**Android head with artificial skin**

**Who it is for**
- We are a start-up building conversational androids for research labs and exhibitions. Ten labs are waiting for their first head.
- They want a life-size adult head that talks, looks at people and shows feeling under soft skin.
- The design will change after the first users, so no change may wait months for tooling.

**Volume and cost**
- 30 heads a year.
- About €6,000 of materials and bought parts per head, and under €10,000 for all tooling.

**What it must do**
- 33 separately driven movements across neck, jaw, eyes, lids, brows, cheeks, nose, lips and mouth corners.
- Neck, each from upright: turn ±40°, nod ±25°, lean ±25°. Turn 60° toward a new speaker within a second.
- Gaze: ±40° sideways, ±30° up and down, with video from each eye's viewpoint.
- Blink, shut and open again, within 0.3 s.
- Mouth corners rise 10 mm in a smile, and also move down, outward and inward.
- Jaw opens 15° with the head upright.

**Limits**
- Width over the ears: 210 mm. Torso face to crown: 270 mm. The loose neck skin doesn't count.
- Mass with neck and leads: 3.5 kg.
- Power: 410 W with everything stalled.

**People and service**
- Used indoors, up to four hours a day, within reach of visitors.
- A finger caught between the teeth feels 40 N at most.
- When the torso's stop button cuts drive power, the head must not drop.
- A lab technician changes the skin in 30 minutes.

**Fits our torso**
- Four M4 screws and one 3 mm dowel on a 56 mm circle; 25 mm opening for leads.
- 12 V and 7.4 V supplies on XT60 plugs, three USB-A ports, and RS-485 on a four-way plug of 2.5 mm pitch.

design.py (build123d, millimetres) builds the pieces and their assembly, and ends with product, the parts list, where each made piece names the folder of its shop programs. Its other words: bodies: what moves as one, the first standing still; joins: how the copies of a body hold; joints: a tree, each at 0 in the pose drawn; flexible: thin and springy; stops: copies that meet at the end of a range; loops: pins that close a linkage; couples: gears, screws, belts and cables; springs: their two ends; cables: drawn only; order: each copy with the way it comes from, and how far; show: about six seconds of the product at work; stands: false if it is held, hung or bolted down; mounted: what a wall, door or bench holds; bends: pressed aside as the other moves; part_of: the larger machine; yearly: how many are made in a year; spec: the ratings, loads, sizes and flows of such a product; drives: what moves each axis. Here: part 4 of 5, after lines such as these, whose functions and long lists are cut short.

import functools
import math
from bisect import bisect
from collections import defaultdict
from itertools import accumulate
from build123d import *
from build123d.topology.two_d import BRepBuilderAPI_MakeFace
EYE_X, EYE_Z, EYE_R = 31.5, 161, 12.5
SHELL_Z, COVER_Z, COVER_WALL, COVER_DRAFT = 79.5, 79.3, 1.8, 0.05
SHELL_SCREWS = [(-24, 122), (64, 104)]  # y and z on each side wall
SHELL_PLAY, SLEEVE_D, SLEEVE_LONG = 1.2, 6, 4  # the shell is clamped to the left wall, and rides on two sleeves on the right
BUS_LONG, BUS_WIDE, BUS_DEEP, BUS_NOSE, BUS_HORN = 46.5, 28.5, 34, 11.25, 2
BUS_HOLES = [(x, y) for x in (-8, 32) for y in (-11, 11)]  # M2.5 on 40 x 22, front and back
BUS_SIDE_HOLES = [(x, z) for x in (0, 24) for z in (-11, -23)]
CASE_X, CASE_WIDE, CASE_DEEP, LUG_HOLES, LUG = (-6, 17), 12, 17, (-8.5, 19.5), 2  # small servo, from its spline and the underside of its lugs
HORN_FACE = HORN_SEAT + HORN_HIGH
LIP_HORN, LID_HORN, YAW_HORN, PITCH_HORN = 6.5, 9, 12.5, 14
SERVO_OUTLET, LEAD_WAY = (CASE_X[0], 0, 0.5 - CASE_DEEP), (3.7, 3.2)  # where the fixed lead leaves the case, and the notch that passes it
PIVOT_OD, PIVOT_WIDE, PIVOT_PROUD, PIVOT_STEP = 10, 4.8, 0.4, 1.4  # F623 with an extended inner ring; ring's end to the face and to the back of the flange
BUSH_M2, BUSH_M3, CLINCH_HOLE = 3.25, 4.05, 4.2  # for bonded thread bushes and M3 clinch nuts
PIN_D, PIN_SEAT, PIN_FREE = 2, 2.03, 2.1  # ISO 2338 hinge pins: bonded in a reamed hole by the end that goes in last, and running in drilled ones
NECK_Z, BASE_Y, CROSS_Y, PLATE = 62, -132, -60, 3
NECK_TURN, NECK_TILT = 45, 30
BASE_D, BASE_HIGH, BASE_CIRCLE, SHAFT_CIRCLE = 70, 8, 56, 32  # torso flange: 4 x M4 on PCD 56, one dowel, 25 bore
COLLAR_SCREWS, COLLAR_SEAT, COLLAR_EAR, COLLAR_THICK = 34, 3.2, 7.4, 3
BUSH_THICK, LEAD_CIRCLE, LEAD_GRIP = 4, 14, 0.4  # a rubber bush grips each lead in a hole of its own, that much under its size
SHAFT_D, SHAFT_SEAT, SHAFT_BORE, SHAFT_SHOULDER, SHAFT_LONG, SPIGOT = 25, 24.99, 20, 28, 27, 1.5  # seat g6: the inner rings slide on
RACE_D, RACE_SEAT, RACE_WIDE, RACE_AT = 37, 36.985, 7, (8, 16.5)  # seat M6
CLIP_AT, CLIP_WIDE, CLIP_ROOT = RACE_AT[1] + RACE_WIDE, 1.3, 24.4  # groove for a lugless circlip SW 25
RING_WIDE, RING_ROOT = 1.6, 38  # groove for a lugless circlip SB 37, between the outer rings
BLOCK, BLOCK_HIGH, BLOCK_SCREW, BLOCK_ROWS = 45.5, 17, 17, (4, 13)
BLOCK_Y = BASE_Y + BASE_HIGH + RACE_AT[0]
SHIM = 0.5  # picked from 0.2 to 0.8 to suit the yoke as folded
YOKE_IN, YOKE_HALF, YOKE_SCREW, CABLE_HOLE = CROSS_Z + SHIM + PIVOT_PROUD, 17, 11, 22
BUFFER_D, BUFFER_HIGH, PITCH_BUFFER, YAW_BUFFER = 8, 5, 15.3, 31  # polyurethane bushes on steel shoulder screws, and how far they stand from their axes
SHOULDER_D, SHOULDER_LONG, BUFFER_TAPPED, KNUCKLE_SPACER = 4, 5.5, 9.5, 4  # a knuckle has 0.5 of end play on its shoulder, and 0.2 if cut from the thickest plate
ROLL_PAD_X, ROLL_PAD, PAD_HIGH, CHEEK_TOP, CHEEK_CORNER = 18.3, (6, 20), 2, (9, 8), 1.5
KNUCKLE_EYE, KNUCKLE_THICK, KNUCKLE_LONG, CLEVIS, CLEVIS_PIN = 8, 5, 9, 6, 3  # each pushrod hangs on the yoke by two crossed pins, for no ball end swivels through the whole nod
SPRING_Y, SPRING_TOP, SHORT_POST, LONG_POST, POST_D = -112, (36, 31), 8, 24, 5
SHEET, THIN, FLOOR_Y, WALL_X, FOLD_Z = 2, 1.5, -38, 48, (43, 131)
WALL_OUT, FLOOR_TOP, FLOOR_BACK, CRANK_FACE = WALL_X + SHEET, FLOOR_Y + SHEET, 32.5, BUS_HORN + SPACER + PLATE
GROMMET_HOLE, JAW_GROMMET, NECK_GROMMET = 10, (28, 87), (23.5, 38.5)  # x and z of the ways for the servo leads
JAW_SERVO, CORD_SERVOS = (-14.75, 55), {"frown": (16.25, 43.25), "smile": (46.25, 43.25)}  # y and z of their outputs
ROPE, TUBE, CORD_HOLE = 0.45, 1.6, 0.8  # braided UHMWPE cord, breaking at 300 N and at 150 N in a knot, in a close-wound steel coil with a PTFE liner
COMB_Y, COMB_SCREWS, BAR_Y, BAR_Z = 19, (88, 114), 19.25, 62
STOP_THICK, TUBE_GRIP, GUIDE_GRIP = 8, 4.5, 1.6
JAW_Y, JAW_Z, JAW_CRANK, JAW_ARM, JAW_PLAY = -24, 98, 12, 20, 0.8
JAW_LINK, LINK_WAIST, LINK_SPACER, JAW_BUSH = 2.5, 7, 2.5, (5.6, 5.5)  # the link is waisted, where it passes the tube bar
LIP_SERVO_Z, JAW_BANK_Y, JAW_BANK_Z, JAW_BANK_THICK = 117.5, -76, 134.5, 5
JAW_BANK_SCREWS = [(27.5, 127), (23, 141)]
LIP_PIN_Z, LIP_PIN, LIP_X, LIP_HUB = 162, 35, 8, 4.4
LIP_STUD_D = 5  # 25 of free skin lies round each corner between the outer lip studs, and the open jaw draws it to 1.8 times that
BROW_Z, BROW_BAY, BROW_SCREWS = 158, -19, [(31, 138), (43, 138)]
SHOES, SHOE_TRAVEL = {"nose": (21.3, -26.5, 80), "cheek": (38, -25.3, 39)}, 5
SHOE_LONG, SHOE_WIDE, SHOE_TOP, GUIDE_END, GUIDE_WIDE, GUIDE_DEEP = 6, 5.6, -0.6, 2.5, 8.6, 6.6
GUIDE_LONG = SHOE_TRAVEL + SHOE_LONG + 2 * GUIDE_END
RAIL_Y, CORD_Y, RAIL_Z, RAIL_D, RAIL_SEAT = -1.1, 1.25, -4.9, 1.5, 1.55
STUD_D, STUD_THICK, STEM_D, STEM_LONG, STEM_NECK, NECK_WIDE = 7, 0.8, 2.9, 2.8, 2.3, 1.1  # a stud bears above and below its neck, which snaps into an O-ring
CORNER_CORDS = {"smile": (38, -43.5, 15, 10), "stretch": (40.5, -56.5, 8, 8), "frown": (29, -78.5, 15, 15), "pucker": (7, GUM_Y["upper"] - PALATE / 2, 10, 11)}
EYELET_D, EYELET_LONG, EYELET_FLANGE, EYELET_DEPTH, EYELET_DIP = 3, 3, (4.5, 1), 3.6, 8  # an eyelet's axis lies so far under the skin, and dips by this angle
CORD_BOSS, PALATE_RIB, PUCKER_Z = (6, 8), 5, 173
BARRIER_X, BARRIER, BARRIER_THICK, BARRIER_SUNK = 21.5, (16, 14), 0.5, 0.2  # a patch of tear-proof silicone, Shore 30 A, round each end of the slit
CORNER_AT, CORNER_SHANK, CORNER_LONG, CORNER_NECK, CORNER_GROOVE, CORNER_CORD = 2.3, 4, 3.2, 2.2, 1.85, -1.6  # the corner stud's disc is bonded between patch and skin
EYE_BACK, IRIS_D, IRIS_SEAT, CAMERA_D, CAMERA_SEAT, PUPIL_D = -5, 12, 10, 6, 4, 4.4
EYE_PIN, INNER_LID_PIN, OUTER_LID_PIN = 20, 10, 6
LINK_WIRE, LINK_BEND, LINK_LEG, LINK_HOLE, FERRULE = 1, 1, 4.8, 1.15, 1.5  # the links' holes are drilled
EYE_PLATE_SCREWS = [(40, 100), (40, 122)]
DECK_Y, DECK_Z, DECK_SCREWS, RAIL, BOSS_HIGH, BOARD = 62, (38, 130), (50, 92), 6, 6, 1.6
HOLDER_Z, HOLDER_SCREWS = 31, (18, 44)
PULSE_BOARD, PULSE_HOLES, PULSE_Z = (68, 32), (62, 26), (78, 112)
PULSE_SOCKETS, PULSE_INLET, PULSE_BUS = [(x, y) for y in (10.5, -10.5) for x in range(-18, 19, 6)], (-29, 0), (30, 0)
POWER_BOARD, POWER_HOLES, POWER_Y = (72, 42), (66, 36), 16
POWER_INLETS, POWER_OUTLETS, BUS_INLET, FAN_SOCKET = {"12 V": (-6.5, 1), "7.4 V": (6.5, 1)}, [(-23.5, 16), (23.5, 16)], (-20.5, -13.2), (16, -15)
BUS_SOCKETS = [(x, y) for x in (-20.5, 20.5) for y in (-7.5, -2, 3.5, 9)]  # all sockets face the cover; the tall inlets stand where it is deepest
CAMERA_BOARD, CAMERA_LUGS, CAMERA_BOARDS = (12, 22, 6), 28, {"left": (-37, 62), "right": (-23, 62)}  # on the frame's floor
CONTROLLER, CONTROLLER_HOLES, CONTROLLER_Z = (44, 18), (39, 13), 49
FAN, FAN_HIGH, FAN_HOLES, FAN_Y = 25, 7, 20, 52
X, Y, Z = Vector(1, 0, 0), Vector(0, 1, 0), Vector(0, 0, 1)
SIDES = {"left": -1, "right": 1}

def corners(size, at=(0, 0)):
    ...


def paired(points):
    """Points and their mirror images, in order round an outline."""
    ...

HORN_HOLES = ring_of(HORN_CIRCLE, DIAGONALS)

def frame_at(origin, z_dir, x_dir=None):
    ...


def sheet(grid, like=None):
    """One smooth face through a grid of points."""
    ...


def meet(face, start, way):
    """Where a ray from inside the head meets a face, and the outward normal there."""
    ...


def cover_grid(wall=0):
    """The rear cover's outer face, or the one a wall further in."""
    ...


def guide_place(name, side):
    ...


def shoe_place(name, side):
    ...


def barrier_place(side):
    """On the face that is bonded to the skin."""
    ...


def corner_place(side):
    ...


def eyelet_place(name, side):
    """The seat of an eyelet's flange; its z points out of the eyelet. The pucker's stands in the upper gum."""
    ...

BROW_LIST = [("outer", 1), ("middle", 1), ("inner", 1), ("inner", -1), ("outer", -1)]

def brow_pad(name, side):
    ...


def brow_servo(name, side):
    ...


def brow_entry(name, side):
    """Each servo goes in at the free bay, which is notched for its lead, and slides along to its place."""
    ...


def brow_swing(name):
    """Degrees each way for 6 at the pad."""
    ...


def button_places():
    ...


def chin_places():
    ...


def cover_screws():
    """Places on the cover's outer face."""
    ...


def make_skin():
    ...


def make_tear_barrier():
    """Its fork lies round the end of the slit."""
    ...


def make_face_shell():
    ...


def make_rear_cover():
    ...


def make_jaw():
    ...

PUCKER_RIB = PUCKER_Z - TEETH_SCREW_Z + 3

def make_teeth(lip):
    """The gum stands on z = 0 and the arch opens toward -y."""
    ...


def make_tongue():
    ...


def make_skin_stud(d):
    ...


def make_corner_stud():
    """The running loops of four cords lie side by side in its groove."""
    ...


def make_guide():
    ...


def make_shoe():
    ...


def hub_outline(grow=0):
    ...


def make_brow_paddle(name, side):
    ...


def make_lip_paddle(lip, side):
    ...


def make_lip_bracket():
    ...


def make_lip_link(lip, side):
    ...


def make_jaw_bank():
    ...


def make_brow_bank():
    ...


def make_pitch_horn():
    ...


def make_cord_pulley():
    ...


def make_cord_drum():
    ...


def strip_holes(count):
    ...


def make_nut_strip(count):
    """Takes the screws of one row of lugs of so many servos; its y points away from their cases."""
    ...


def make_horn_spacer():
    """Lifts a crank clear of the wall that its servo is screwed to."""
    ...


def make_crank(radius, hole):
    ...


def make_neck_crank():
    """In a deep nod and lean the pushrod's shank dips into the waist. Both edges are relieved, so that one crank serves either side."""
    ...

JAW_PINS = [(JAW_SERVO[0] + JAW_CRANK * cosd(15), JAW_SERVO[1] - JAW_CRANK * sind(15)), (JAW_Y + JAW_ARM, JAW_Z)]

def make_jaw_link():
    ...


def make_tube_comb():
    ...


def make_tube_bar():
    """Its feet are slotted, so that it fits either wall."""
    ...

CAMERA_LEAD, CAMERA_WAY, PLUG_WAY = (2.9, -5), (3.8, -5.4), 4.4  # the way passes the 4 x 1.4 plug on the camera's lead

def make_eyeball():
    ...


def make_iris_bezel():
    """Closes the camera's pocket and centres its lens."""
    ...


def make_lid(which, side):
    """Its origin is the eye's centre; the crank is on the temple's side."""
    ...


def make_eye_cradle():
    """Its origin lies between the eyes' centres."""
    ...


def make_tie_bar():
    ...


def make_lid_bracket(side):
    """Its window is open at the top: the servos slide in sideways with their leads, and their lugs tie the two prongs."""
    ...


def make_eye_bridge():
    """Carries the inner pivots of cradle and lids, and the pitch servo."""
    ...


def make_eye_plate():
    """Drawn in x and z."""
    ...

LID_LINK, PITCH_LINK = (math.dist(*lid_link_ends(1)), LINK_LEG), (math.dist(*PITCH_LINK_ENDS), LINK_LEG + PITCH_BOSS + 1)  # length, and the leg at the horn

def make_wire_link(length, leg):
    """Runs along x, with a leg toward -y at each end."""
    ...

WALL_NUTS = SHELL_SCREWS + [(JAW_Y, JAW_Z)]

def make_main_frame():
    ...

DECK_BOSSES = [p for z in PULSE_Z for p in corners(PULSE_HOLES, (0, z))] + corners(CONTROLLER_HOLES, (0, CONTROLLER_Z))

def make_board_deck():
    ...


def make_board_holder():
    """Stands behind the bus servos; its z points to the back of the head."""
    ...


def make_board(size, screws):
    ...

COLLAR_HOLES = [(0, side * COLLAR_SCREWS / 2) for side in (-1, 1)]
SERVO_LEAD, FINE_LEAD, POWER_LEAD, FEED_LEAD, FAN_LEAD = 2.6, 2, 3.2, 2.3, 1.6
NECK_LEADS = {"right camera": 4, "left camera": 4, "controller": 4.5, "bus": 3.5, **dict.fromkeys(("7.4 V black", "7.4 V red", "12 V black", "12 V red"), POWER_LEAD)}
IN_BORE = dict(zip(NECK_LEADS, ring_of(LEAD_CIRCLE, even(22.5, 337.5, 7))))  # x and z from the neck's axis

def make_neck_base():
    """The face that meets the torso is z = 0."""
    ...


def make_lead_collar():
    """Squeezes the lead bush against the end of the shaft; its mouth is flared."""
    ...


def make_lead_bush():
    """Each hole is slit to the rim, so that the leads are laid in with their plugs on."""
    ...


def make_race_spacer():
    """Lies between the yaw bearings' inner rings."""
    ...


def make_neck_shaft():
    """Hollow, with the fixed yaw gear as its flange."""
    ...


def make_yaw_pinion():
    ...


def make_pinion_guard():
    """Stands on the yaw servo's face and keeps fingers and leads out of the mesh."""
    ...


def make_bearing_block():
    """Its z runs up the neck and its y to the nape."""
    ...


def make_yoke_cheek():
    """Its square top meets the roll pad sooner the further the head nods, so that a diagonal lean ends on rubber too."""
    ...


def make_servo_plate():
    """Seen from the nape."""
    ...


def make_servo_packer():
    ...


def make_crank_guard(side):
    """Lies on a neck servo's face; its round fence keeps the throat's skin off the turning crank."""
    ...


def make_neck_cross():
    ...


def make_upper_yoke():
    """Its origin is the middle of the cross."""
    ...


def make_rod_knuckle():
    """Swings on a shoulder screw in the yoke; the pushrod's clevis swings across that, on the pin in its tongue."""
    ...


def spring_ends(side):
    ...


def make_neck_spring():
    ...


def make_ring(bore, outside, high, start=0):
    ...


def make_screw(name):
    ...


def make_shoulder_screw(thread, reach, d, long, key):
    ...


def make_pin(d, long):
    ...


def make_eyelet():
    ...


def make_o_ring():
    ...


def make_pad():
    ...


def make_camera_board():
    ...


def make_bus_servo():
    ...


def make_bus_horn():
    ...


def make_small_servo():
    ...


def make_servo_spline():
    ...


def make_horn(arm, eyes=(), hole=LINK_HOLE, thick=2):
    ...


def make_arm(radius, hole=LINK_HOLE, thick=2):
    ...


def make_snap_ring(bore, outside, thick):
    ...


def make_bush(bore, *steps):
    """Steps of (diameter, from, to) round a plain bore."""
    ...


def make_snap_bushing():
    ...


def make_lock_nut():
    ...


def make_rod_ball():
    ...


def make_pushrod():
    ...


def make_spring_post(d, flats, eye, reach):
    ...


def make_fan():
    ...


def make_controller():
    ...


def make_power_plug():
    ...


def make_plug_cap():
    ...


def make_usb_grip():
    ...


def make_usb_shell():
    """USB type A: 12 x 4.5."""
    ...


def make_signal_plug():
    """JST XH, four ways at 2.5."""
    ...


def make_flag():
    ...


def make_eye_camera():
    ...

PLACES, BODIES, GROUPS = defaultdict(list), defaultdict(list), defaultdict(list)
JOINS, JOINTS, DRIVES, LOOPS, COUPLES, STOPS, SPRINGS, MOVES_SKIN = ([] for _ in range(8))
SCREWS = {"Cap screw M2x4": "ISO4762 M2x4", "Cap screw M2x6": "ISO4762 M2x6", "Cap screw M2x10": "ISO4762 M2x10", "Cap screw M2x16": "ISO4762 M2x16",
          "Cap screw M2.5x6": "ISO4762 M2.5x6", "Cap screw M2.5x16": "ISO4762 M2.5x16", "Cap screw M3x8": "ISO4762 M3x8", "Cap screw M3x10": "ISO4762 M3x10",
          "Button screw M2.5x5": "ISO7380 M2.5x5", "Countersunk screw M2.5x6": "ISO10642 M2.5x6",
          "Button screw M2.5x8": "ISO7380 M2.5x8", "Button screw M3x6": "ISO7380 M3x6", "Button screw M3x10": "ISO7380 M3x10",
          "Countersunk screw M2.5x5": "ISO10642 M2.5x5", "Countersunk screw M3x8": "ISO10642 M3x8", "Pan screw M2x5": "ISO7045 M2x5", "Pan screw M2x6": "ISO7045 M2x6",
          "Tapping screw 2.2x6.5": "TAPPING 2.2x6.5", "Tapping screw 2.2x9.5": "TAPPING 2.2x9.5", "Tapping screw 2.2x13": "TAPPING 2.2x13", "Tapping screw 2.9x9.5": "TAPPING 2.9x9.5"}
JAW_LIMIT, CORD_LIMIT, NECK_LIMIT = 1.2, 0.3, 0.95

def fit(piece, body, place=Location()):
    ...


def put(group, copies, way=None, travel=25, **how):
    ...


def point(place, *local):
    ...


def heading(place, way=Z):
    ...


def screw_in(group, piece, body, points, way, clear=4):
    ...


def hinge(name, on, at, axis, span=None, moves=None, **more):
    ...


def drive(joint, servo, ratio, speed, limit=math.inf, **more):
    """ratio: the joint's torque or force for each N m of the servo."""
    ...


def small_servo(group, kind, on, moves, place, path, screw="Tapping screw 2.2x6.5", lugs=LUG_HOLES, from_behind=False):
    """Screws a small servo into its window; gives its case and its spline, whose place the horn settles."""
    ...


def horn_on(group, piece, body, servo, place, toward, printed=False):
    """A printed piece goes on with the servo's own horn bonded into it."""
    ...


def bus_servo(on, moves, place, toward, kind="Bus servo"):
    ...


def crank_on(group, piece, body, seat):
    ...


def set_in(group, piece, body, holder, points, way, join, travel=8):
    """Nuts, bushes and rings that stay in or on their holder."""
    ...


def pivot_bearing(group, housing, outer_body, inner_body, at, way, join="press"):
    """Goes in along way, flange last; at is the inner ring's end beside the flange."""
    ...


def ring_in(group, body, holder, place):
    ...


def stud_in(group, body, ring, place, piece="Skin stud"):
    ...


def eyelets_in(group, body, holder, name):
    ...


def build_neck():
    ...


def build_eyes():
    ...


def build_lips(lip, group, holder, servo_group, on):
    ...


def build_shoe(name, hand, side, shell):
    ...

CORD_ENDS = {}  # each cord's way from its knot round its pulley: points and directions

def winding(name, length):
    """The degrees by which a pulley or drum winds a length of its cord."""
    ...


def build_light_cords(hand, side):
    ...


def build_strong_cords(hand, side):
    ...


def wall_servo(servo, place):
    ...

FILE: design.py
def build_jaw():
    jaw = put("jaw", fit("Jaw", "jaw"))
    eyelets_in("jaw", "jaw", jaw, "frown")
    bank = put("jaw bank", fit("Jaw bank", "jaw"))
    build_lips("lower", "jaw bank", bank, "jaw bank", "jaw")
    rear = JAW_BANK_Z + LUG_HOLES[0]
    put("jaw bank", fit("Lip nut strip", "jaw", frame_at((0, JAW_BANK_Y + JAW_BANK_THICK, rear), Y, X)), -Z, 12)
    screw_in("jaw bank", "Cap screw M2x10", "jaw", [(x, JAW_BANK_Y - LUG, rear) for x, _ in strip_holes(3)], -Y)
    GROUPS["jaw bank"] += GROUPS.pop("lower lip horns")
    put("jaw", "@jaw bank", Y, 40)
    screw_in("jaw", "Tapping screw 2.2x9.5", "jaw", [(x, JAW_BANK_Y + JAW_BANK_THICK, z) for x, z in paired(JAW_BANK_SCREWS)], Y)
    for place in chin_places():
        stud_in("jaw", "jaw", ring_in("jaw", "jaw", jaw, place), place)
    place = frame_at((WALL_X, *JAW_SERVO), X, Z)
    crank_pin, arm_pin = (Vector(WALL_X + CRANK_FACE + LINK_SPACER, *p) for p in JAW_PINS)
    servo, seat = bus_servo("head", "jaw crank", place, Vector(0, *JAW_PINS[0]) - Vector(0, *JAW_SERVO), "Fast bus servo")
    wall_servo(servo, place)
    crank_on("frame", "Jaw crank", "jaw crank", seat)
    set_in("jaw", "Insert M3x5.5", "jaw", jaw, [arm_pin], X, "glue")
    put("frame", "@jaw", -Y, 70)
    for side in (-1, 1):  # the bearings go in from outside until they meet the walls, and are bonded where they stop
        end = (side * (WALL_OUT + PIVOT_WIDE), JAW_Y, JAW_Z)
        pivot_bearing("frame", jaw, "jaw", "head", end, X * -side, "glue")
        screw_in("frame", "Button screw M3x10", "head", [end], X * side)
    put("frame", fit("Link spacer", "jaw crank", frame_at(crank_pin, -X)), X)
    put("frame", fit("Jaw link", "jaw link", frame_at(crank_pin + X * 0.25, X, arm_pin - crank_pin)), X)
    put("frame", [fit("Link screw", "jaw crank", frame_at(crank_pin, X)), fit("Link screw", "jaw", frame_at(arm_pin, X))], X)
    # Interlock: the host holds the jaw to 27 - 0.7 x nod - 0.25 x roll degrees, and closes it so far, as read on its encoder, before it lets the neck move on.
    # That is the whole 20 down to a nod of 10, and 6 at the full nod; the jaw then stays 1 or more clear of the neck's drive.
    # With both outer lips drawn right back it stops the jaw at 17, so that the skin round the mouth's corners is never more than doubled.
    hinge("jaw", "head", (0, JAW_Y, JAW_Z), X, [0, 20])
    hinge("jaw crank", "head", place.position, X)
    hinge("jaw link", "jaw crank", crank_pin, X)
    LOOPS.append({"between": ["jaw link", "jaw"], "at": arm_pin, "axis": X})
    drive("jaw", servo, 0.9 * JAW_ARM / JAW_CRANK, 150, JAW_LIMIT)
    MOVES_SKIN.append(jaw)


def build_brows():
    put("brows", fit("Brow bank", "head"))
    names = ["middle brow" if name == "middle" else f"{'left' if side < 0 else 'right'} {name} brow" for name, side in BROW_LIST]
    servos = [small_servo("brows", "Face servo", "head", body, brow_servo(*brow), [brow_entry(*brow).position - brow_servo(*brow).position, Z * 24])
              for body, brow in zip(names, BROW_LIST)]
    for body, servo, (name, side) in zip(names, servos, BROW_LIST):
        place = brow_servo(name, side)
        paddle = horn_on("brows", f"{body.capitalize()} paddle", body, servo, place, heading(place, X), True)
        stud_in("brows", body, ring_in("brows", body, paddle, brow_pad(name, side)), brow_pad(name, side))
        hinge(body, "head", place.position, Z * (-1 if name == "middle" else side), [-brow_swing(name), brow_swing(name)])
        drive(body, servo, 1, 180)
    put("frame", "@brows", Z, 40)
    for side in (-1, 1):
        screw_in("frame", "Tapping screw 2.9x9.5", "head", [(side * WALL_OUT, *p) for p in BROW_SCREWS], X * side)


def build_boards():
    top, back = DECK_Y + BOSS_HIGH, frame_at((0, 0, HOLDER_Z), -Z, -X)
    put("deck", fit("Board deck", "head", Pos(0, DECK_Y, 0)))
    put("deck", [fit("Pulse board", "head", frame_at((0, top, z), Y, X)) for z in PULSE_Z] + [fit("Controller", "head", frame_at((0, top, CONTROLLER_Z), Y, X))], Y)
    screw_in("deck", "Tapping screw 2.2x6.5", "head", [(x, top + BOARD, z) for x, z in DECK_BOSSES], Y)
    put("holder", fit("Board holder", "head", back))
    put("holder", [fit("Power board", "head", back * Pos(0, POWER_Y, BOSS_HIGH)), fit("Fan", "head", back * Pos(0, FAN_Y, BOSS_HIGH))], -Z)
    screw_in("holder", "Tapping screw 2.2x6.5", "head", [point(back, *p, BOSS_HIGH + BOARD) for p in corners(POWER_HOLES, (0, POWER_Y))], -Z)
    screw_in("holder", "Tapping screw 2.2x13", "head", [point(back, *p, BOSS_HIGH + FAN_HIGH) for p in corners((FAN_HOLES,) * 2, (0, FAN_Y))], -Z)
    for group, way, heads in (("deck", Y, [(DECK_Y + RAIL / 2, z) for z in DECK_SCREWS]), ("holder", -Z, [(y, HOLDER_Z - RAIL / 2) for y in HOLDER_SCREWS])):
        put("head", f"@{group}", way)
        for side in (-1, 1):
            screw_in("head", "Tapping screw 2.9x9.5", "head", [(side * WALL_OUT, *p) for p in heads], X * side)


def build_skull():
    shell = put("face", fit("Face shell", "head"))
    for place in cover_screws():
        wall, way = meet(sheet(cover_grid(COVER_WALL)), point(place, 0, 0, -5), heading(place))[0], heading(place)  # the cover bears on the inserts
        set_in("face", "Insert M3x4", "head", shell, [wall - way * 0.08], way, "glue")
    rings = [ring_in("face", "head", shell, place) for place in button_places()]
    for name in SHOES:
        for hand, side in SIDES.items():
            build_shoe(name, hand, side, shell)
    for name in ("smile", "stretch"):
        eyelets_in("face", "head", shell, name)
    put("head", "@face", path=[X * -SHELL_PLAY / 2, Z * 130])
    put("head", [fit("Shell sleeve", "head", frame_at((WALL_OUT, *p), X)) for p in SHELL_SCREWS], X)
    for side in (-1, 1):
        screw_in("head", "Cap screw M3x8", "head", [(side * (WALL_OUT + SLEEVE_LONG), *p) for p in SHELL_SCREWS], X * side)
    put("head", fit("Rear cover", "head"), -Z, 90)
    for place in cover_screws():
        screw_in("head", "Button screw M3x6", "head", [point(place, 0, 0, 0.05)], heading(place))
    studs = [stud_in("head", "head", ring, place) for ring, place in zip(rings, button_places())]
    skin = put("skin", fit("Skin", "head"))
    for side in (-1, 1):  # the primed stud is pressed into its seat, and the patch is bonded over stud and skin with silicone adhesive
        way = heading(barrier_place(side))
        stud = put("skin", fit("Corner stud", "head", corner_place(side)), -way, 8)
        patch = put("skin", fit("Tear barrier", "head", barrier_place(side) * Pos(0, 0, -BARRIER_THICK)), -way, 8)
        JOINS.extend([[stud, skin, "glue"], [patch, stud, "glue"], [patch, skin, "glue"]])
    # The skin is stretched on, and the cords' loops are slipped over the corner studs through the mouth.
    put("head", "@skin", Z, 200)
    JOINS.extend([stud, skin, "glue"] for stud in studs)


def build_head():
    cheeks = build_neck()
    frame = put("frame", fit("Main frame", "head"))
    for side in (-1, 1):
        set_in("frame", "Clinch nut", "head", frame, [(side * WALL_X, *p) for p in WALL_NUTS], X * -side, "press")
    put("frame", [fit("Short spring post", "head", frame_at((x, FLOOR_Y, z), -Y, Z)) for x, z in paired([SPRING_TOP])], -Y)
    put("frame", [fit("Lock nut", "head", frame_at((x, FLOOR_TOP, z), Y, Z)) for x, z in paired([SPRING_TOP])], Y)
    set_in("frame", "Grommet", "head", frame, [(x, FLOOR_Y, z) for x, z in paired([JAW_GROMMET, NECK_GROMMET])], Y, "snap")
    for side in (-1, 1):
        pad = put("frame", fit("Roll pad", "head", frame_at((side * ROLL_PAD_X, FLOOR_Y, NECK_Z), Y, X)), -Y)
        JOINS.append([pad, frame, "glue"])
        STOPS.append({"joint": "neck roll", "at": -side * NECK_TILT, "between": [pad, cheeks[side]]})
    for x, z in CAMERA_BOARDS.values():
        put("frame", fit("Camera board", "head", frame_at((x, FLOOR_TOP, z), Y, X)), Y)
        screw_in("frame", "Cap screw M2x4", "head", [(x, FLOOR_TOP + LUG, z + end * CAMERA_LUGS / 2) for end in (-1, 1)], Y)
    build_lips("upper", "upper mouth", put("upper mouth", fit("Lip bracket", "head")), "frame", "head")
    for build in (build_light_cords, build_strong_cords):
        for hand, side in SIDES.items():
            build(hand, side)
    build_eyes()
    put("frame", "@eye module", path=[Y * 3, Z * 70])
    screw_in("frame", "Button screw M3x6", "head", [(x, FLOOR_Y, z) for x, z in paired(EYE_PLATE_SCREWS)], -Y)
    GROUPS["frame"] += GROUPS.pop("upper lip horns")
    build_brows()
    build_jaw()
    put("head", "@frame", Y, 80)
    screw_in("head", "Button screw M3x6", "head", [(x, FLOOR_TOP, z) for x, z in corners((2 * YOKE_SCREW,) * 2, (0, NECK_Z))], Y)
    set_in("head", "Snap bushing", "head", "Upper yoke-1", [(0, FLOOR_TOP, NECK_Z)], Y, "snap", 12)
    for side in (-1, 1):
        low, high = spring_ends(side)
        SPRINGS.append({"copy": put("head", fit("Neck spring", "neck", frame_at(low, high - low)), -Z, 30), "from": ["neck", low], "to": ["head", high]})
    build_boards()
    put("head", fit("Lead bush", "base", frame_at((0, BASE_Y + (COLLAR_SEAT + BASE_HIGH - SPIGOT - BUSH_THICK) / 2, NECK_Z), Y, X)), -Y)
    collar = frame_at((0, BASE_Y + COLLAR_SEAT, NECK_Z), -Y, X)
    put("head", fit("Lead collar", "base", collar), -Y)
    screw_in("head", "Countersunk screw M2.5x6", "base", [point(collar, *p, COLLAR_THICK) for p in COLLAR_HOLES], -Y)
    build_skull()


def order_of(group):
    """Each sub-assembly is built before the one that takes it."""
    steps = []
    for step in GROUPS[group]:
        if step["put"][0].startswith("@"):
            name = step["put"][0][1:]
            steps += order_of(name) + [{"group": name, "steps": GROUPS[name]}]
    return steps


# ---------------------------------------------------------------- leads, cords and harness
POWER_PLUGS = {"7.4 V": ((-85, -217, 4.6), 232, 0), "12 V": ((61, -274, 7.6), 287, 225)}
USB_PLUGS = {"left camera": ((-38, -470, 8), 228, 90), "right camera": ((121, -487, 8), 299, 90), "controller": ((40, -264.5, 8.4), 320, 70)}
SIGNAL_PLUG, FLAG = ((131, -366, 2.2), 354, 0), ((101, -451, 7), 298, 0)
LOOSE = {
    "7.4 V red": [(15, -143, 38), (34, -141, 49), (27, -156, 62), (15, -171, 48), (-2, -175, 43), (-9, -175, 41), (-22, -175, 38), (-46, -176, 26), (-62, -185, 15), (-75, -198, 7)],
    "7.4 V black": [(7, -144, 42), (30, -140, 49), (23, -155, 64), (12, -167, 52), (-2, -172, 43), (-9, -172, 41), (-22, -172, 37), (-44, -178, 22), (-59, -190, 13), (-70, -203, 6)],
    "12 V red": [(14, -140, 60), (39, -141, 61), (57, -157, 48), (71, -175, 36), (76, -196, 25), (67, -212, 17), (55, -227, 12), (51, -243, 9.5)],
    "12 V black": [(12, -141, 55), (37, -143, 58), (54, -160, 46), (69, -177, 28), (77, -197, 22), (71, -214, 14), (59, -230, 8), (54, -245, 4.5)],
    "left camera": [(1, -149, 63), (5, -172, 34), (9, -206, 16), (18, -248, 11), (27, -286, 3), (30, -313, 2.2), (28, -341, 2.2), (18, -384, 2.2), (3, -421, 5)],
    "right camera": [(15, -141, 67), (34, -144, 68), (33, -170, 36), (38, -205, 18), (45, -249, 4), (56, -290, 2.2), (62, -332, 2.2), (69, -365, 2.2), (80, -405, 3)],
    "controller": [(-6, -151, 65), (-11, -177, 26), (-8, -205, 10), (2, -228, 6)],
    "bus": [(-13, -148, 63), (-40, -160, 40), (-55, -188, 14), (-51, -221, 5), (-42, -255, 5), (-23, -290, 5), (2, -317, 6), (29, -335, 8), (66, -352, 8), (98, -361, 5), (122, -365, 4.5)]}
# The small servos, in the order of the pulse boards' sockets
CHANNELS = ["left pucker", "left stretch", "left nose", "right lower lid", "right nose", "right stretch", "right pucker",
            "left cheek", "left lower lip", "left lower lid", "right upper lid", None, "right lower lip", "right cheek",
            "left upper lip", "middle lower lip", None, "left upper lid", "middle upper lip", None, "right upper lip",
            "left outer brow", "left inner brow", "eye pitch", "eye yaw", "right inner brow", "middle brow", "right outer brow"]
# Ways inside the head. A name among the points is the link that holds those after it
WAYS = {
    "7.4 V red": [(-9, -5, 21), (-5, -19, 40), (-4, -22, 45)],
    "7.4 V black": [(-6, -14, 24), (-7, -17, 28), (-7, -28, 56)],
    "12 V red": [(8, -5, 21), (7, -20, 44), (7, -21, 46)],
    "12 V black": [(4, -11, 25), (4, -19, 37), (4, -20, 39)],
    "feed 1 red": [(17, 62, 26), (14, 67, 27), (5, 74, 34), (-22, 82, 49), (-32, 83, 51), (-44, 75, 69)],
    "feed 1 black": [(19, 60, 21), (9, 69, 28), (5, 71, 32), (-23, 80, 51), (-34, 82, 55), (-45, 77, 71)],
    "feed 2 red": [(-24, 47, 23), (-35, 70, 33), (-50, 79, 60), (-54, 76, 83), (-49, 72, 102)],
    "feed 2 black": [(-24, 47, 20), (-28, 55, 23), (-35, 67, 41), (-35, 69, 49), (-36, 76, 89), (-41, 76, 95), (-43, 75, 108)],
    "fan red": [(31, 57, 25), (51, 66, 37), (55, 61, 49), (59, 40, 69), (67, 41, 74), (75, 49, 74), (79, 58, 69), (79, 58, 61), (77, 47, 59), (75, 38, 69), (66, 35, 71), (62, 33, 67), (59, 14, 34), (38, -7, 18), (7, -5, 9), (-9, -1, 9)],
    "fan black": [(26, 58, 17), (54, 65, 49), (54, 60, 55), (63, 39, 74), (68, 41, 76), (75, 49, 76), (80, 60, 71), (80, 60, 59), (77, 47, 57), (76, 35, 68), (63, 35, 73), (59, 30, 55), (57, 7, 29), (34, -4, 14), (12, -1, 17), (-12, -3, 9)],
    "left eye": ["eye cradle", (-27, -11, 135), "head", (-21, -29, 118), (-21, -30, 96), (-21, -25, 87), (-28, -19, 76)],
    "right eye": ["eye cradle", (28, -7, 137), "head", (23, -23, 119), (19, -30, 98), (9, -21, 89), (-14, -17, 76)],
    "left camera": [(-32, -20, 58), (-16, -13, 64), (-2, -22, 68)],
    "right camera": [(-18, -21, 58), (-5, -18, 62), (3, -24, 64)],
    "controller": [(-47, 80, 61), (-38, 89, 85), (-8, 96, 79), (-2, 82, 37), (-9, 49, 38), (-11, 35, 47), (-9, -4, 73), (-5, -23, 71)],
    "bus": [(16, -22, 32), (7, -21, 54), (3, -22, 58)],
    "I2C 1": [(20, 90, 68), (24, 88, 72)],
    "I2C 2": [(13, 84, 49), (18, 84, 58), (21, 81, 66), (16, 80, 92), (19, 84, 98), (26, 85, 107)],
    "left pucker": [(-18, 32, 88), (-20, 52, 103), (-35, 57, 105), (-40, 62, 104), (-36, 80, 104), (-24, 86, 94), (-19, 85, 73)],
    "left stretch": [(-15, 37, 108), (-20, 52, 116), (-34, 59, 110), (-37, 69, 100), (-25, 78, 92), (-17, 87, 82)],
    "left nose": [(-19, 34, 118), (-28, 55, 131), (-38, 65, 108), (-32, 84, 96), (-17, 90, 79)],
    "right nose": [(19, 34, 114), (24, 57, 116), (38, 62, 109), (41, 68, 102), (38, 79, 97), (25, 82, 86), (11, 86, 74)],
    "right stretch": [(15, 42, 108), (31, 57, 116), (40, 65, 110), (33, 74, 94), (22, 88, 74)],
    "right pucker": [(20, 36, 89), (22, 52, 96), (33, 58, 100), (39, 65, 100), (36, 76, 96), (26, 82, 91), (21, 86, 76)],
    "left cheek": [(-23, 32, 129), (-27, 54, 141), (-36, 58, 132), (-40, 68, 108), (-31, 85, 108), (-25, 90, 103)],
    "left lower lip": [(-20, -53, 109), (-21, -51, 105), "head", (-27, -36, 86), (-28, -12, 84), (-20, 15, 89), (-22, 52, 99), (-34, 60, 100), (-44, 80, 97), (-26, 88, 102)],
    "middle lower lip": [(-5, -57, 127), (-17, -54, 120), (-25, -51, 109), (-27, -50, 104), "head", (-30, -42, 89), (-29, -34, 87), (-21, -21, 90), (-17, -8, 92), (-17, 4, 93), (-18, 14, 94), (-18, 21, 95), (-15, 37, 101), (-26, 57, 96), (-32, 58, 97), (-40, 63, 100), (-41, 66, 101), (-38, 81, 99), (-27, 92, 95), (-15, 89, 98)],
    "middle upper lip": [(-4, -19, 129), (-4, 10, 131), (-2, 19, 132), (0, 39, 133), (1, 52, 134), (2, 78, 133), (3, 86, 128), (5, 90, 111)],
    "right lower lip": [(21, -54, 115), (23, -53, 111), "head", (29, -40, 89), (25, -23, 93), (18, 9, 95), (19, 42, 103), (37, 67, 107), (37, 72, 106), (23, 89, 94)],
    "right cheek": [(23, 33, 126), (22, 53, 124), (38, 63, 116), (40, 71, 110), (28, 87, 101)],
    "left upper lip": [(-24, 14, 132), (-28, 51, 134), (-28, 85, 129)],
    "left lower lid": [(-15, 0, 130), (-17, 21, 135), (-14, 50, 132), (-13, 71, 130), (-9, 83, 120), (-9, 89, 103)],
    "left upper lid": [(-13, 10, 126), (-18, 41, 131), (-9, 74, 135), (-3, 88, 115), (-1, 86, 108)],
    "right upper lid": [(18, 13, 132), (16, 47, 135), (11, 73, 129), (9, 92, 118), (3, 91, 95)],
    "right lower lid": [(16, -3, 130), (15, 29, 139), (17, 61, 136), (17, 77, 130), (12, 92, 108), (3, 92, 76)],
    "right upper lip": [(14, -20, 128), (10, 18, 135), (10, 27, 136), (12, 36, 136), (14, 55, 137), (14, 58, 137), (17, 84, 128), (18, 88, 110)],
    "left outer brow": [(-32, 28, 137), (-37, 49, 135), (-37, 75, 140), (-24, 86, 129)],
    "left inner brow": [(-7, 28, 137), (-16, 52, 137), (-26, 71, 143), (-24, 87, 135)],
    "eye pitch": [(-11, 1, 132), (-3, 23, 128), (1, 32, 125), (2, 55, 126), (-5, 62, 132), (-19, 69, 135), (-22, 83, 136), (-13, 89, 128)],
    "eye yaw": [(-14, -21, 148), (-18, -18, 143), "head", (-16, 9, 128), (-11, 21, 124), (-5, 44, 116), (-11, 59, 137), (-15, 68, 144), (-11, 87, 138)],
    "right inner brow": [(7, 32, 133), (13, 61, 142), (15, 72, 145), (11, 87, 134)],
    "middle brow": [(22, 69, 147), (17, 87, 135)],
    "right outer brow": [(33, 33, 135), (42, 59, 137), (44, 80, 123), (32, 88, 119)],
    "neck roll": [(42, -91, 43), (45, -81, 41), (48, -73, 45), "head", (48, -56, 56), (36, -48, 54), (25, -42, 43), (27, -22, 27), (28, -17, 21), (26, -9, 11), (22, 5, 10)],
    "jaw": [(5, -14, 55), (6, -12, 41), (19, -11, 28), (27, -8, 17), (27, -1, 9), (23, 10, 9)],
    "right frown": [(3, 6, 48), (6, -6, 43), (31, -5, 20), (30, 3, 9), (23, 16, 9)],
    "right smile": [(3, 39, 50), (12, 2, 44), (22, -5, 40), (35, -8, 30), (38, 1, 16), (24, 21, 8)],
    "neck yaw": [(0, -52, 19), "head", (-5, -46, 15), (-23, -46, 15), (-29, -48, 23), (-24, -37, 40), (-14, -20, 27), (-14, -11, 12), (-19, 4, 9)],
    "neck pitch": [(-41, -92, 44), (-45, -79, 41), (-51, -67, 48), "head", (-48, -56, 56), (-37, -50, 56), (-22, -43, 42), (-22, -35, 37), (-23, -11, 17), (-22, -3, 9), (-21, 8, 8)],
    "left frown": [(-3, 5, 49), (-6, -6, 46), (-28, -12, 29), (-29, -7, 17), (-22, 14, 8)],
    "left smile": [(-3, 39, 48), (-6, 9, 44), (-13, 1, 43), (-41, -8, 26), (-39, 2, 15), (-24, 21, 8)],
    "pucker cord": [(55, -5, 85), (57, -14, 91), (59, -26, 106), (55, -35, 117), (49, -40, 121), (37, -46, 124), (24, -49, 127), (16, -50, 131)],
    "stretch cord": [(63, -3, 100), (61, -17, 107), (57, -29, 115), (54, -36, 121), (45, -51, 138)],
    "nose cord": [(58, -8, 118), (52, -20, 129), (52, -22, 145)],
    "left nose cord": [(58, -8, 118), (49, -23, 133), (36, -20, 135)],  # the guides are alike, so that this one takes its tube further outboard
    "cheek cord": [(55, -9, 142), (54, -11, 146)],
    "frown cord": [(55, -11, 80), (53, -32, 84), "jaw", (45, -47, 103), (36, -78, 117), (22, -86, 141)],
    "smile cord": [(58, 31, 78), (64, 18, 102), (62, 6, 117), (53, -16, 140), (44, -31, 154)]}
BLACK_LEAD, RED_LEAD, BLUE_TAPE = "black rubber", "#c0281e plastic", "#2f7fc4 plastic"
CABLES = []


def node(body, place, at, way=None):
    return [body, point(place, *at), heading(place, way) if way is not None else None]


def course(start, way, end):
    """Joins two ends by a row of points, each with the direction of the arc through its neighbours."""
    nodes, body = [list(start)], start[0]
    for item in way:
        if isinstance(item, str):
            body = item
        else:
            nodes.append([body, Vector(item), None])
    nodes.append(list(end))
    steps = [b[1] - a[1] for a, b in zip(nodes, nodes[1:])]
    for here, before, after in zip(nodes, steps[:1] + steps, steps + steps[-1:]):
        if here[2] is None:
            here[2] = (before / before.length ** 2 + after / after.length ** 2).normalized()
    return nodes


def lay(d, finish, nodes):
    CABLES.append({"d": d, "finish": finish, "through": nodes})


def plug_on_floor(pieces, at, angle, roll):
    place = Pos(at) * Rot(0, 0, angle) * Rot(roll, 0, 0)
    put("head", [fit(piece, "base", place) for piece in pieces], Z)
    return place


def servo_of(joint):
    """The link that carries a joint's servo, and the servo's place."""
    case = next(entry["by"][0] for entry in DRIVES if entry["joint"] == joint)
    kind, _, number = case.rpartition("-")
    return next(body for body, names in BODIES.items() if case in names), PLACES[kind][int(number) - 1]


def down_the_neck(name, start, plug):
    """From inside the head through floor, cross, shaft and lead bush to a plug."""
    x, z = IN_BORE[name][0], NECK_Z + IN_BORE[name][1]
    inside = course(start, WAYS[name], ["head", Vector(x, FLOOR_Y, z), -Y])
    bore = [["cross", Vector(x, CROSS_Y, z), -Y], ["base", Vector(x, BLOCK_Y + BLOCK_HIGH, z), -Y]]
    return inside, bore, course(["base", Vector(x, BASE_Y + COLLAR_SEAT, z), -Y], LOOSE[name], plug)


def lay_supply(board):
    for rail, taped in (("7.4 V", (6, 7)), ("12 V", (4, 5))):
        plug, (x, y), pair = plug_on_floor(("Power plug", "Power plug cap"), *POWER_PLUGS[rail]), POWER_INLETS[rail], []
        for colour, finish, pole in (("red", RED_LEAD, 1), ("black", BLACK_LEAD, -1)):
            pin = -3.4 * pole  # XT60: plus lies at the square side
            terminal = node("head", board, (x + math.copysign(2.54, x) * pole, y - 5.3, BOARD + 5), -Y)
            inside, bore, outside = down_the_neck(f"{rail} {colour}", terminal, node("base", plug, (-9, pin, 0), X))
            lay(POWER_LEAD, finish, inside + bore + outside + [node("base", plug, (-2, pin, 0), X)])
            put("head", fit("Shrink sleeve", "base", plug * frame_at((-2, pin, 0), -X)), heading(plug, -X), 9)
            pair.append(outside)
        lay(2 * POWER_LEAD + 0.6, BLUE_TAPE, [["base", (pair[0][k][1] + pair[1][k][1]) / 2, pair[0][k][2]] for k in taped])
    for k, (x, y) in enumerate(POWER_OUTLETS):
        for colour, finish, pole in (("red", RED_LEAD, 1.75), ("black", BLACK_LEAD, -1.75)):
            inlet = node("head", PLACES["Pulse board"][k], (PULSE_INLET[0] - 4.5, pole, BOARD + 3.5), X)
            lay(FEED_LEAD, finish, course(node("head", board, (x + pole, y + 4.5, BOARD + 3.5), Y), WAYS[f"feed {k + 1} {colour}"], inlet))
    for colour, finish, pole in (("red", RED_LEAD, -1), ("black", BLACK_LEAD, 1)):
        socket = node("head", board, (FAN_SOCKET[0] + pole, FAN_SOCKET[1], BOARD + 6), -Z)
        lay(FAN_LEAD, finish, course(node("head", PLACES["Fan"][0], (-FAN / 2, pole, FAN_HIGH - 2), -X), WAYS[f"fan {colour}"], socket))


def lay_signals(board):
    controller = PLACES["Controller"][0]
    for name, place in USB_PLUGS.items():
        plug = node("base", plug_on_floor(("USB plug grip", "USB plug shell"), *place), (-34, 0, 0), X)
        if name == "controller":
            lay(NECK_LEADS[name], BLACK_LEAD, sum(down_the_neck(name, node("head", controller, (-22.5, 0, BOARD + 1.5), -X), plug), []))
        else:
            hand = name.split()[0]
            eye = Pos(SIDES[hand] * EYE_X, 0, EYE_Z)
            bridge, top = PLACES["Camera board"][list(CAMERA_BOARDS).index(hand)], CAMERA_BOARD[2] - 3
            camera = [node(f"{hand} eye", eye, (1.5, -2.6, CAMERA_SEAT + 2), Vector(CAMERA_LEAD).normalized()), node(f"{hand} eye", eye, (*CAMERA_LEAD, CAMERA_SEAT - 1), -Z)]
            lay(FINE_LEAD, BLACK_LEAD, camera + course(node(f"{hand} eye", eye, (*CAMERA_LEAD, EYE_BACK), -Z), WAYS[f"{hand} eye"], node("head", bridge, (0, -7, top), -Z)))
            lay(NECK_LEADS[name], BLACK_LEAD, sum(down_the_neck(name, node("head", bridge, (0, 6, top), Z), plug), []))
    plug_on_floor(["Flag label"], *FLAG)
    plug = plug_on_floor(["Signal plug"], *SIGNAL_PLUG)
    inside, bore, outside = down_the_neck("bus", node("head", board, (BUS_INLET[0], BUS_INLET[1] - 9.2, BOARD + 3), -Y), node("base", plug, (0, 0, 0), X))
    lay(NECK_LEADS["bus"], BLACK_LEAD, [node("head", board, (BUS_INLET[0], BUS_INLET[1] - 3, BOARD + 3), -Y)] + inside + bore + outside)
    lay(9, "#0e0e10 fabric", outside[1:-1])  # braided sleeve
    for k, side in enumerate((-1, 1)):
        socket = node("head", PLACES["Pulse board"][k], (*PULSE_BUS, BOARD + 6), -Z)
        lay(SERVO_LEAD, "white rubber", course(node("head", controller, (9, side * 5.5, BOARD + 5), Z), WAYS[f"I2C {k + 1}"], socket))


def lay_servo_leads(board):
    sockets = [node("head", place, (*at, BOARD + 6), -Z) for place in PLACES["Pulse board"] for at in PULSE_SOCKETS]
    for joint, socket in zip(CHANNELS, sockets):
        if joint:
            lay(SERVO_LEAD, BLACK_LEAD, course(node(*servo_of(joint), SERVO_OUTLET), WAYS[joint], socket))
    for joint, at in zip(("neck roll", "jaw", "right frown", "right smile", "neck yaw", "neck pitch", "left frown", "left smile"), BUS_SOCKETS):
        lay(SERVO_LEAD, BLACK_LEAD, course(node(*servo_of(joint), (7, 0, 2 - BUS_DEEP), -Z), WAYS[joint], node("head", board, (*at, BOARD + 6), -Z)))


def cord_span(name, side):
    """A corner cord's free run, from its eyelet's mouth to the stud's groove."""
    return point(eyelet_place(name, side), 0, 0, EYELET_FLANGE[1]), point(corner_place(side), 0, 0, CORNER_CORD)

def lay_cords():
    """Cords in coil tubes, from the pulleys to the shoes and the mouth's corners. Every cord pulls, every tube is bonded into a fixed seat at each end,
    and the skin draws back. The host works all four cords of a corner out from the place that it is to take, and from the jaw's angle."""
    for (name, side), wrap in CORD_ENDS.items():
        (_, off, run), on = wrap[-1], "jaw" if name == "frown" else "head"
        stop = Vector(off.X, off.Y, BAR_Z + 3) if name in CORD_SERVOS else Vector(off.X, COMB_Y - 3, off.Z)
        key = "left nose cord" if (name, side) == ("nose", -1) else f"{name} cord"
        way = [item if isinstance(item, str) else (side * item[0], *item[1:]) for item in WAYS[key]]
        if name in SHOES:
            entry, seat = (node(on, guide_place(name, side), (GUIDE_LONG / 2 - x, CORD_Y, RAIL_Z), -X) for x in (0, GUIDE_GRIP))
            bare = [node(f"{'left' if side < 0 else 'right'} {name}", shoe_place(name, side), (GUIDE_GRIP - SHOE_LONG / 2, CORD_Y, RAIL_Z), -X)]
        else:
            entry, seat, throat = (node(on, eyelet_place(name, side), (0, 0, -z), Z) for z in (PUCKER_RIB if name == "pucker" else CORD_BOSS[1], EYELET_LONG + 1, 0))
            mouth, stud = cord_span(name, side)
            pull = (stud - mouth).normalized()
            bare = [throat, [on, mouth + throat[2] * ROPE + pull, pull], ["head", stud - pull * CORNER_NECK / 2, pull]]
        tube = [["head", stop - run * TUBE_GRIP, run], *course(["head", stop, run], way, entry), seat]
        lay(TUBE, "stainless steel", tube)
        lay(ROPE, "white plastic", [*wrap, *tube, *bare])


def lay_cables():
    board = PLACES["Power board"][0]
    lay_supply(board)
    lay_signals(board)
    lay_servo_leads(board)
    lay_cords()


def copies(piece, shape):
    return [place * shape for place in PLACES[piece]]


def screws(piece):
    return copies(piece, make_screw(SCREWS[piece]))


def made(piece, material, finish):
    return {piece: {"folder": piece.lower().replace(" ", "_"), "material": material, "finish": finish}}


def thread(d, start, run, male=False):
    return {"male": male, "d": d, "pitch": {2: 0.4, 2.5: 0.45, 3: 0.5, 4: 0.7}[d], "from": start, "to": Vector(start) + run}


def both(**moves):
    return {f"{hand} {name.replace('_', ' ')}": value for name, value in moves.items() for hand in SIDES}


def lips_at(**moves):
    return {f"{hand} {lip} lip": value for hand in ("left", "middle", "right") for lip, value in moves.items()}


def corners_at(name="smile", draw=0, jaw=0):
    """One cord draws each corner of the mouth so far toward its eyelet, and the other three follow."""
    mouth, stud = cord_span(name, 1)
    goal, pivot, moves = stud + (mouth - stud).normalized() * draw, Vector(0, JAW_Y, JAW_Z), {}
    for cord in CORNER_CORDS:
        mouth, _ = cord_span(cord, 1)
        moved = pivot + (mouth - pivot).rotate(Axis.X, jaw * (cord == "frown"))
        moves[cord] = winding(cord, (mouth - stud).length - (moved - goal).length)
    return both(**moves)


FLESH, BONE, WHITE, GREY, BLACK, ALU = "#d2a08d", "#e4dccb plastic", "#eeebe2 plastic", "#85888d plastic", "#1c1c1e plastic", "aluminium"
BUS_SERVO = "bus servo XM430-W350, 12 V 2.3 A, 4.1 N m, 46 rpm, 350:1, absolute encoder, RS-485"
FAST_BUS_SERVO = "bus servo XM430-W210, 12 V 2.3 A, 3 N m, 77 rpm, 210:1, absolute encoder, RS-485"
FACE_SERVO = "metal-gear micro servo 7.4 V 1.1 A, 0.4 N m, 270 degrees"
EYE_SERVO = "fast micro servo 7.4 V 0.7 A, 0.2 N m"
PIVOT_BEARING = "flanged ball bearing F623ZZ with extended inner ring"
PUSHROD = "M3 pushrod with a 3 x 6 clevis, and a ball link of 25 degrees swivel with its stud"
XT60, USB_PLUG = "XT60 power plug 30 A with cap", "moulded USB type A plug"
SPLINE_THREAD = [thread(2, (0, 0, HORN_FACE - 1), Z * -5)]
HORN_THREADS = [thread(2, (*p, BUS_HORN), Z * -3) for p in HORN_HOLES]
BUS_THREADS = ([thread(2.5, (*p, z), Z * run) for p in BUS_HOLES for z, run in ((0, -5), (-BUS_DEEP, 5))]
               + [thread(2.5, (x, side * BUS_WIDE / 2, z), Y * side * -4) for x, z in BUS_SIDE_HOLES for side in (-1, 1)])

build_head()
lay_cables()

if __name__ == "__main__":
    assembly = Compound(children=[
        *copies("Jaw", make_jaw()),  # Jaw
        *copies("Upper teeth", make_teeth("upper")),  # Upper teeth
        *copies("Lower teeth", make_teeth("lower")),  # Lower teeth
        *copies("Tongue", make_tongue()),  # Tongue
        *copies("Skin stud", make_skin_stud(STUD_D)),  # Skin stud
        *copies("Lip stud", make_skin_stud(LIP_STUD_D)),  # Lip stud
        *copies("Corner stud", make_corner_stud()),  # Corner stud
        *copies("Tear barrier", make_tear_barrier()),  # Tear barrier
        *copies("Guide 5", make_guide()),  # Guide 5
        *copies("Shoe", make_shoe()),  # Shoe
        *copies("Middle brow paddle", make_brow_paddle("middle", 1)),  # Middle brow paddle
        *copies("Left inner brow paddle", make_brow_paddle("inner", -1)),  # Left inner brow paddle
        *copies("Right inner brow paddle", make_brow_paddle("inner", 1)),  # Right inner brow paddle
        *copies("Left outer brow paddle", make_brow_paddle("outer", -1)),  # Left outer brow paddle
        *copies("Right outer brow paddle", make_brow_paddle("outer", 1)),  # Right outer brow paddle
        *copies("Upper lip paddle left", make_lip_paddle("upper", -1)),  # Upper lip paddle left
        *copies("Upper lip paddle middle", make_lip_paddle("upper", 0)),  # Upper lip paddle middle
        *copies("Upper lip paddle right", make_lip_paddle("upper", 1)),  # Upper lip paddle right
        *copies("Lower lip paddle left", make_lip_paddle("lower", -1)),  # Lower lip paddle left
        *copies("Lower lip paddle middle", make_lip_paddle("lower", 0)),  # Lower lip paddle middle
        *copies("Lower lip paddle right", make_lip_paddle("lower", 1)),  # Lower lip paddle right
        *copies("Lip bracket", make_lip_bracket()),  # Lip bracket
        *copies("Jaw bank", make_jaw_bank()),  # Jaw bank
        *copies("Brow bank", make_brow_bank()),  # Brow bank
        *copies("Upper lip link left", make_lip_link("upper", -1)),  # Upper lip link left
        *copies("Upper lip link middle", make_lip_link("upper", 0)),  # Upper lip link middle
        *copies("Upper lip link right", make_lip_link("upper", 1)),  # Upper lip link right
        *copies("Lower lip link left", make_lip_link("lower", -1)),  # Lower lip link left
        *copies("Lower lip link middle", make_lip_link("lower", 0)),  # Lower lip link middle
        *copies("Lower lip link right", make_lip_link("lower", 1)),  # Lower lip link right
        *copies("Cord pulley", make_cord_pulley()),  # Cord pulley
        *copies("Pitch horn", make_pitch_horn()),  # Pitch horn
        *copies("Neck crank", make_neck_crank()),  # Neck crank
        *copies("Jaw crank", make_crank(JAW_CRANK, 3)),  # Jaw crank
        *copies("Cord drum", make_cord_drum()),  # Cord drum
        *copies("Nut strip", make_nut_strip(4)),  # Nut strip
        *copies("Lip nut strip", make_nut_strip(3)),  # Lip nut strip
        *copies("Horn spacer", make_horn_spacer()),  # Horn spacer
        *copies("Jaw link", make_jaw_link()),  # Jaw link
        *copies("Tube comb", make_tube_comb()),  # Tube comb
        *copies("Tube bar", make_tube_bar()),  # Tube bar
        *copies("Eyeball", make_eyeball()),  # Eyeball
        *copies("Iris bezel", make_iris_bezel()),  # Iris bezel
        *copies("Upper lid left", make_lid("upper", -1)),  # Upper lid left
        *copies("Upper lid right", make_lid("upper", 1)),  # Upper lid right
        *copies("Lower lid left", make_lid("lower", -1)),  # Lower lid left
        *copies("Lower lid right", make_lid("lower", 1)),  # Lower lid right
        *copies("Eye cradle", make_eye_cradle()),  # Eye cradle
        *copies("Tie bar", make_tie_bar()),  # Tie bar
        *copies("Lid bracket left", make_lid_bracket(-1)),  # Lid bracket left
        *copies("Lid bracket right", make_lid_bracket(1)),  # Lid bracket right
        *copies("Eye bridge", make_eye_bridge()),  # Eye bridge
        *copies("Eye plate", make_eye_plate()),  # Eye plate
        *copies("Lid link", make_wire_link(*LID_LINK)),  # Lid link
        *copies("Pitch link", make_wire_link(*PITCH_LINK)),  # Pitch link
        *copies("Main frame", make_main_frame()),  # Main frame
        *copies("Board deck", make_board_deck()),  # Board deck
        *copies("Board holder", make_board_holder()),  # Board holder
        *copies("Pulse board", make_board(PULSE_BOARD, PULSE_HOLES)),  # Pulse board
        *copies("Power board", make_board(POWER_BOARD, POWER_HOLES)),  # Power board
        *copies("Neck base", make_neck_base()),  # Neck base
        *copies("Lead collar", make_lead_collar()),  # Lead collar
        *copies("Lead bush", make_lead_bush()),  # Lead bush
        *copies("Race spacer", make_race_spacer()),  # Race spacer
        *copies("Neck shaft", make_neck_shaft()),  # Neck shaft
        *copies("Yaw pinion", make_yaw_pinion()),  # Yaw pinion
        *copies("Pinion guard", make_pinion_guard()),  # Pinion guard
        *copies("Bearing block", make_bearing_block()),  # Bearing block
        *copies("Yoke cheek", make_yoke_cheek()),  # Yoke cheek
        *copies("Servo plate", make_servo_plate()),  # Servo plate
        *copies("Servo packer", make_servo_packer()),  # Servo packer
        *copies("Crank guard left", make_crank_guard(-1)),  # Crank guard left
        *copies("Crank guard right", make_crank_guard(1)),  # Crank guard right
        *copies("Neck cross", make_neck_cross()),  # Neck cross
        *copies("Upper yoke", make_upper_yoke()),  # Upper yoke
        *copies("Rod knuckle", make_rod_knuckle()),  # Rod knuckle
        *copies("Neck spring", make_neck_spring()),  # Neck spring
        *copies("Bus servo", make_bus_servo()),  # Bus servo
        *copies("Bus servo horn", make_bus_horn()),  # Bus servo horn
        *copies("Fast bus servo", make_bus_servo()),  # Fast bus servo
        *copies("Fast bus servo horn", make_bus_horn()),  # Fast bus servo horn
        *copies("Face servo", make_small_servo()),  # Face servo
        *copies("Face servo spline", make_servo_spline()),  # Face servo spline
        *copies("Eye servo", make_small_servo()),  # Eye servo
        *copies("Eye servo spline", make_servo_spline()),  # Eye servo spline
        *copies("Yaw bearing outer", make_ring(29.3, RACE_D, RACE_WIDE)),  # Yaw bearing outer
        *copies("Yaw bearing inner", make_ring(SHAFT_D, 28.84, RACE_WIDE)),  # Yaw bearing inner
        *copies("Pivot bearing outer", make_bush(5.4, (11.5, 0.4, PIVOT_STEP), (PIVOT_OD, PIVOT_STEP, 4.4))),  # Pivot bearing outer
        *copies("Pivot bearing inner", make_ring(3, 5.2, PIVOT_WIDE)),  # Pivot bearing inner
        *copies("Bore ring", make_snap_ring(33.4, RING_ROOT, 1.5)),  # Bore ring
        *copies("Shaft ring", make_snap_ring(CLIP_ROOT, 27.4, 1.2)),  # Shaft ring
        *copies("Pushrod", make_pushrod()),  # Pushrod
        *copies("Rod ball", make_rod_ball()),  # Rod ball
        *copies("Short spring post", make_spring_post(3, 5.5, SHORT_POST, 7)),  # Short spring post
        *copies("Long spring post", make_spring_post(4, 7, LONG_POST, 5)),  # Long spring post
        *copies("Buffer", make_ring(SHOULDER_D, BUFFER_D, BUFFER_HIGH)),  # Buffer
        *copies("Shoulder screw", make_shoulder_screw(3, PLATE + KNUCKLE_SPACER, SHOULDER_D, SHOULDER_LONG, 2)),  # Shoulder screw
        *copies("Knuckle spacer", make_ring(3.1, 7, KNUCKLE_SPACER)),  # Knuckle spacer
        *copies("Clevis pin", make_pin(CLEVIS_PIN, CLEVIS)),  # Clevis pin
        *copies("Roll pad", make_pad()),  # Roll pad
        *copies("Lip horn", make_arm(LIP_HORN)),  # Lip horn
        *copies("Lid horn", make_arm(LID_HORN)),  # Lid horn
        *copies("Yaw horn", make_arm(YAW_HORN, 2, 3)),  # Yaw horn
        *copies("Hub horn", make_horn(hub_outline())),  # Hub horn
        *copies("Tie screw", make_shoulder_screw(2, 3, 2.5, 1.8, 1.5)),  # Tie screw
        *copies("Link screw", make_shoulder_screw(3, PLATE + LINK_SPACER, 4, JAW_LINK + 0.5, 2)),  # Link screw
        *copies("Link spacer", make_ring(3.1, 7, LINK_SPACER)),  # Link spacer
        *copies("Shell sleeve", make_ring(3.2, SLEEVE_D, SLEEVE_LONG)),  # Shell sleeve
        *copies("Eye pin", make_pin(PIN_D, EYE_PIN)),  # Eye pin
        *copies("Inner lid pin", make_pin(PIN_D, INNER_LID_PIN)),  # Inner lid pin
        *copies("Outer lid pin", make_pin(PIN_D, OUTER_LID_PIN)),  # Outer lid pin
        *copies("Lip pin", make_pin(PIN_D, LIP_PIN)),  # Lip pin
        *copies("Guide pin 5", make_pin(RAIL_D, GUIDE_LONG)),  # Guide pin 5
        *copies("Cord eyelet", make_eyelet()),  # Cord eyelet
        *copies("O-ring", make_o_ring()),  # O-ring
        *copies("Insert M2x3", make_ring(2, 3.2, 3, -3)),  # Insert M2x3
        *copies("Insert M3x5.5", make_ring(3, *JAW_BUSH, -JAW_BUSH[1])),  # Insert M3x5.5
        *copies("Insert M3x4", make_ring(3, 4, 4, -4)),  # Insert M3x4
        *copies("Clinch nut", make_bush(3, (CLINCH_HOLE, -0.9, 0), (6.3, 0, 1.5))),  # Clinch nut
        *copies("Lock nut", make_lock_nut()),  # Lock nut
        *copies("Shim", make_ring(3.05, 6, SHIM)),  # Shim
        *copies("Ferrule", make_ring(LINK_WIRE, 2, FERRULE)),  # Ferrule
        *copies("Link keeper", make_ring(LINK_WIRE - 0.06, 2.2, FERRULE)),  # Link keeper
        *copies("Grommet", make_bush(7.5, (12.5, -1.2, 0), (GROMMET_HOLE, 0, SHEET), (12.5, SHEET, SHEET + 1.2))),  # Grommet
        *copies("Snap bushing", make_snap_bushing()),  # Snap bushing
        *copies("Camera board", make_camera_board()),  # Camera board
        *copies("Eye camera", make_eye_camera()),  # Eye camera
        *copies("Controller", make_controller()),  # Controller
        *copies("Fan", make_fan()),  # Fan
        *copies("Power plug", make_power_plug()),  # Power plug
        *copies("Power plug cap", make_plug_cap()),  # Power plug cap
        *copies("USB plug grip", make_usb_grip()),  # USB plug grip
        *copies("USB plug shell", make_usb_shell()),  # USB plug shell
        *copies("Signal plug", make_signal_plug()),  # Signal plug
        *copies("Shrink sleeve", make_ring(3.3, 4.1, 15)),  # Shrink sleeve
        *copies("Flag label", make_flag()),  # Flag label
        *screws("Cap screw M2x4"),  # Cap screw M2x4
        *screws("Cap screw M2x6"),  # Cap screw M2x6
        *screws("Cap screw M2x10"),  # Cap screw M2x10
        *screws("Cap screw M2x16"),  # Cap screw M2x16
        *screws("Cap screw M2.5x6"),  # Cap screw M2.5x6
        *screws("Cap screw M2.5x16"),  # Cap screw M2.5x16
        *screws("Cap screw M3x8"),  # Cap screw M3x8
        *screws("Cap screw M3x10"),  # Cap screw M3x10
        *screws("Button screw M2.5x5"),  # Button screw M2.5x5
        *screws("Button screw M2.5x8"),  # Button screw M2.5x8
        *screws("Button screw M3x6"),  # Button screw M3x6
        *screws("Button screw M3x10"),  # Button screw M3x10
        *screws("Countersunk screw M2.5x5"),  # Countersunk screw M2.5x5
        *screws("Countersunk screw M2.5x6"),  # Countersunk screw M2.5x6
        *screws("Countersunk screw M3x8"),  # Countersunk screw M3x8
        *screws("Pan screw M2x5"),  # Pan screw M2x5
        *screws("Pan screw M2x6"),  # Pan screw M2x6
        *screws("Tapping screw 2.2x6.5"),  # Tapping screw 2.2x6.5
        *screws("Tapping screw 2.2x9.5"),  # Tapping screw 2.2x9.5
        *screws("Tapping screw 2.2x13"),  # Tapping screw 2.2x13
        *screws("Tapping screw 2.9x9.5"),  # Tapping screw 2.9x9.5
        *copies("Rear cover", make_rear_cover()),  # Rear cover
        *copies("Face shell", make_face_shell()),  # Face shell
        *copies("Skin", make_skin()),  # Skin
    ])

product = {
    "name": "Android head with artificial skin",
    "yearly": 30,
    "pieces": {
        **made("Skin", "silicone", FLESH + " rubber"),
        **made("Face shell", "resin", BONE),
        **made("Rear cover", "PETG", "clear"),
        **made("Jaw", "resin", FLESH + " plastic"),
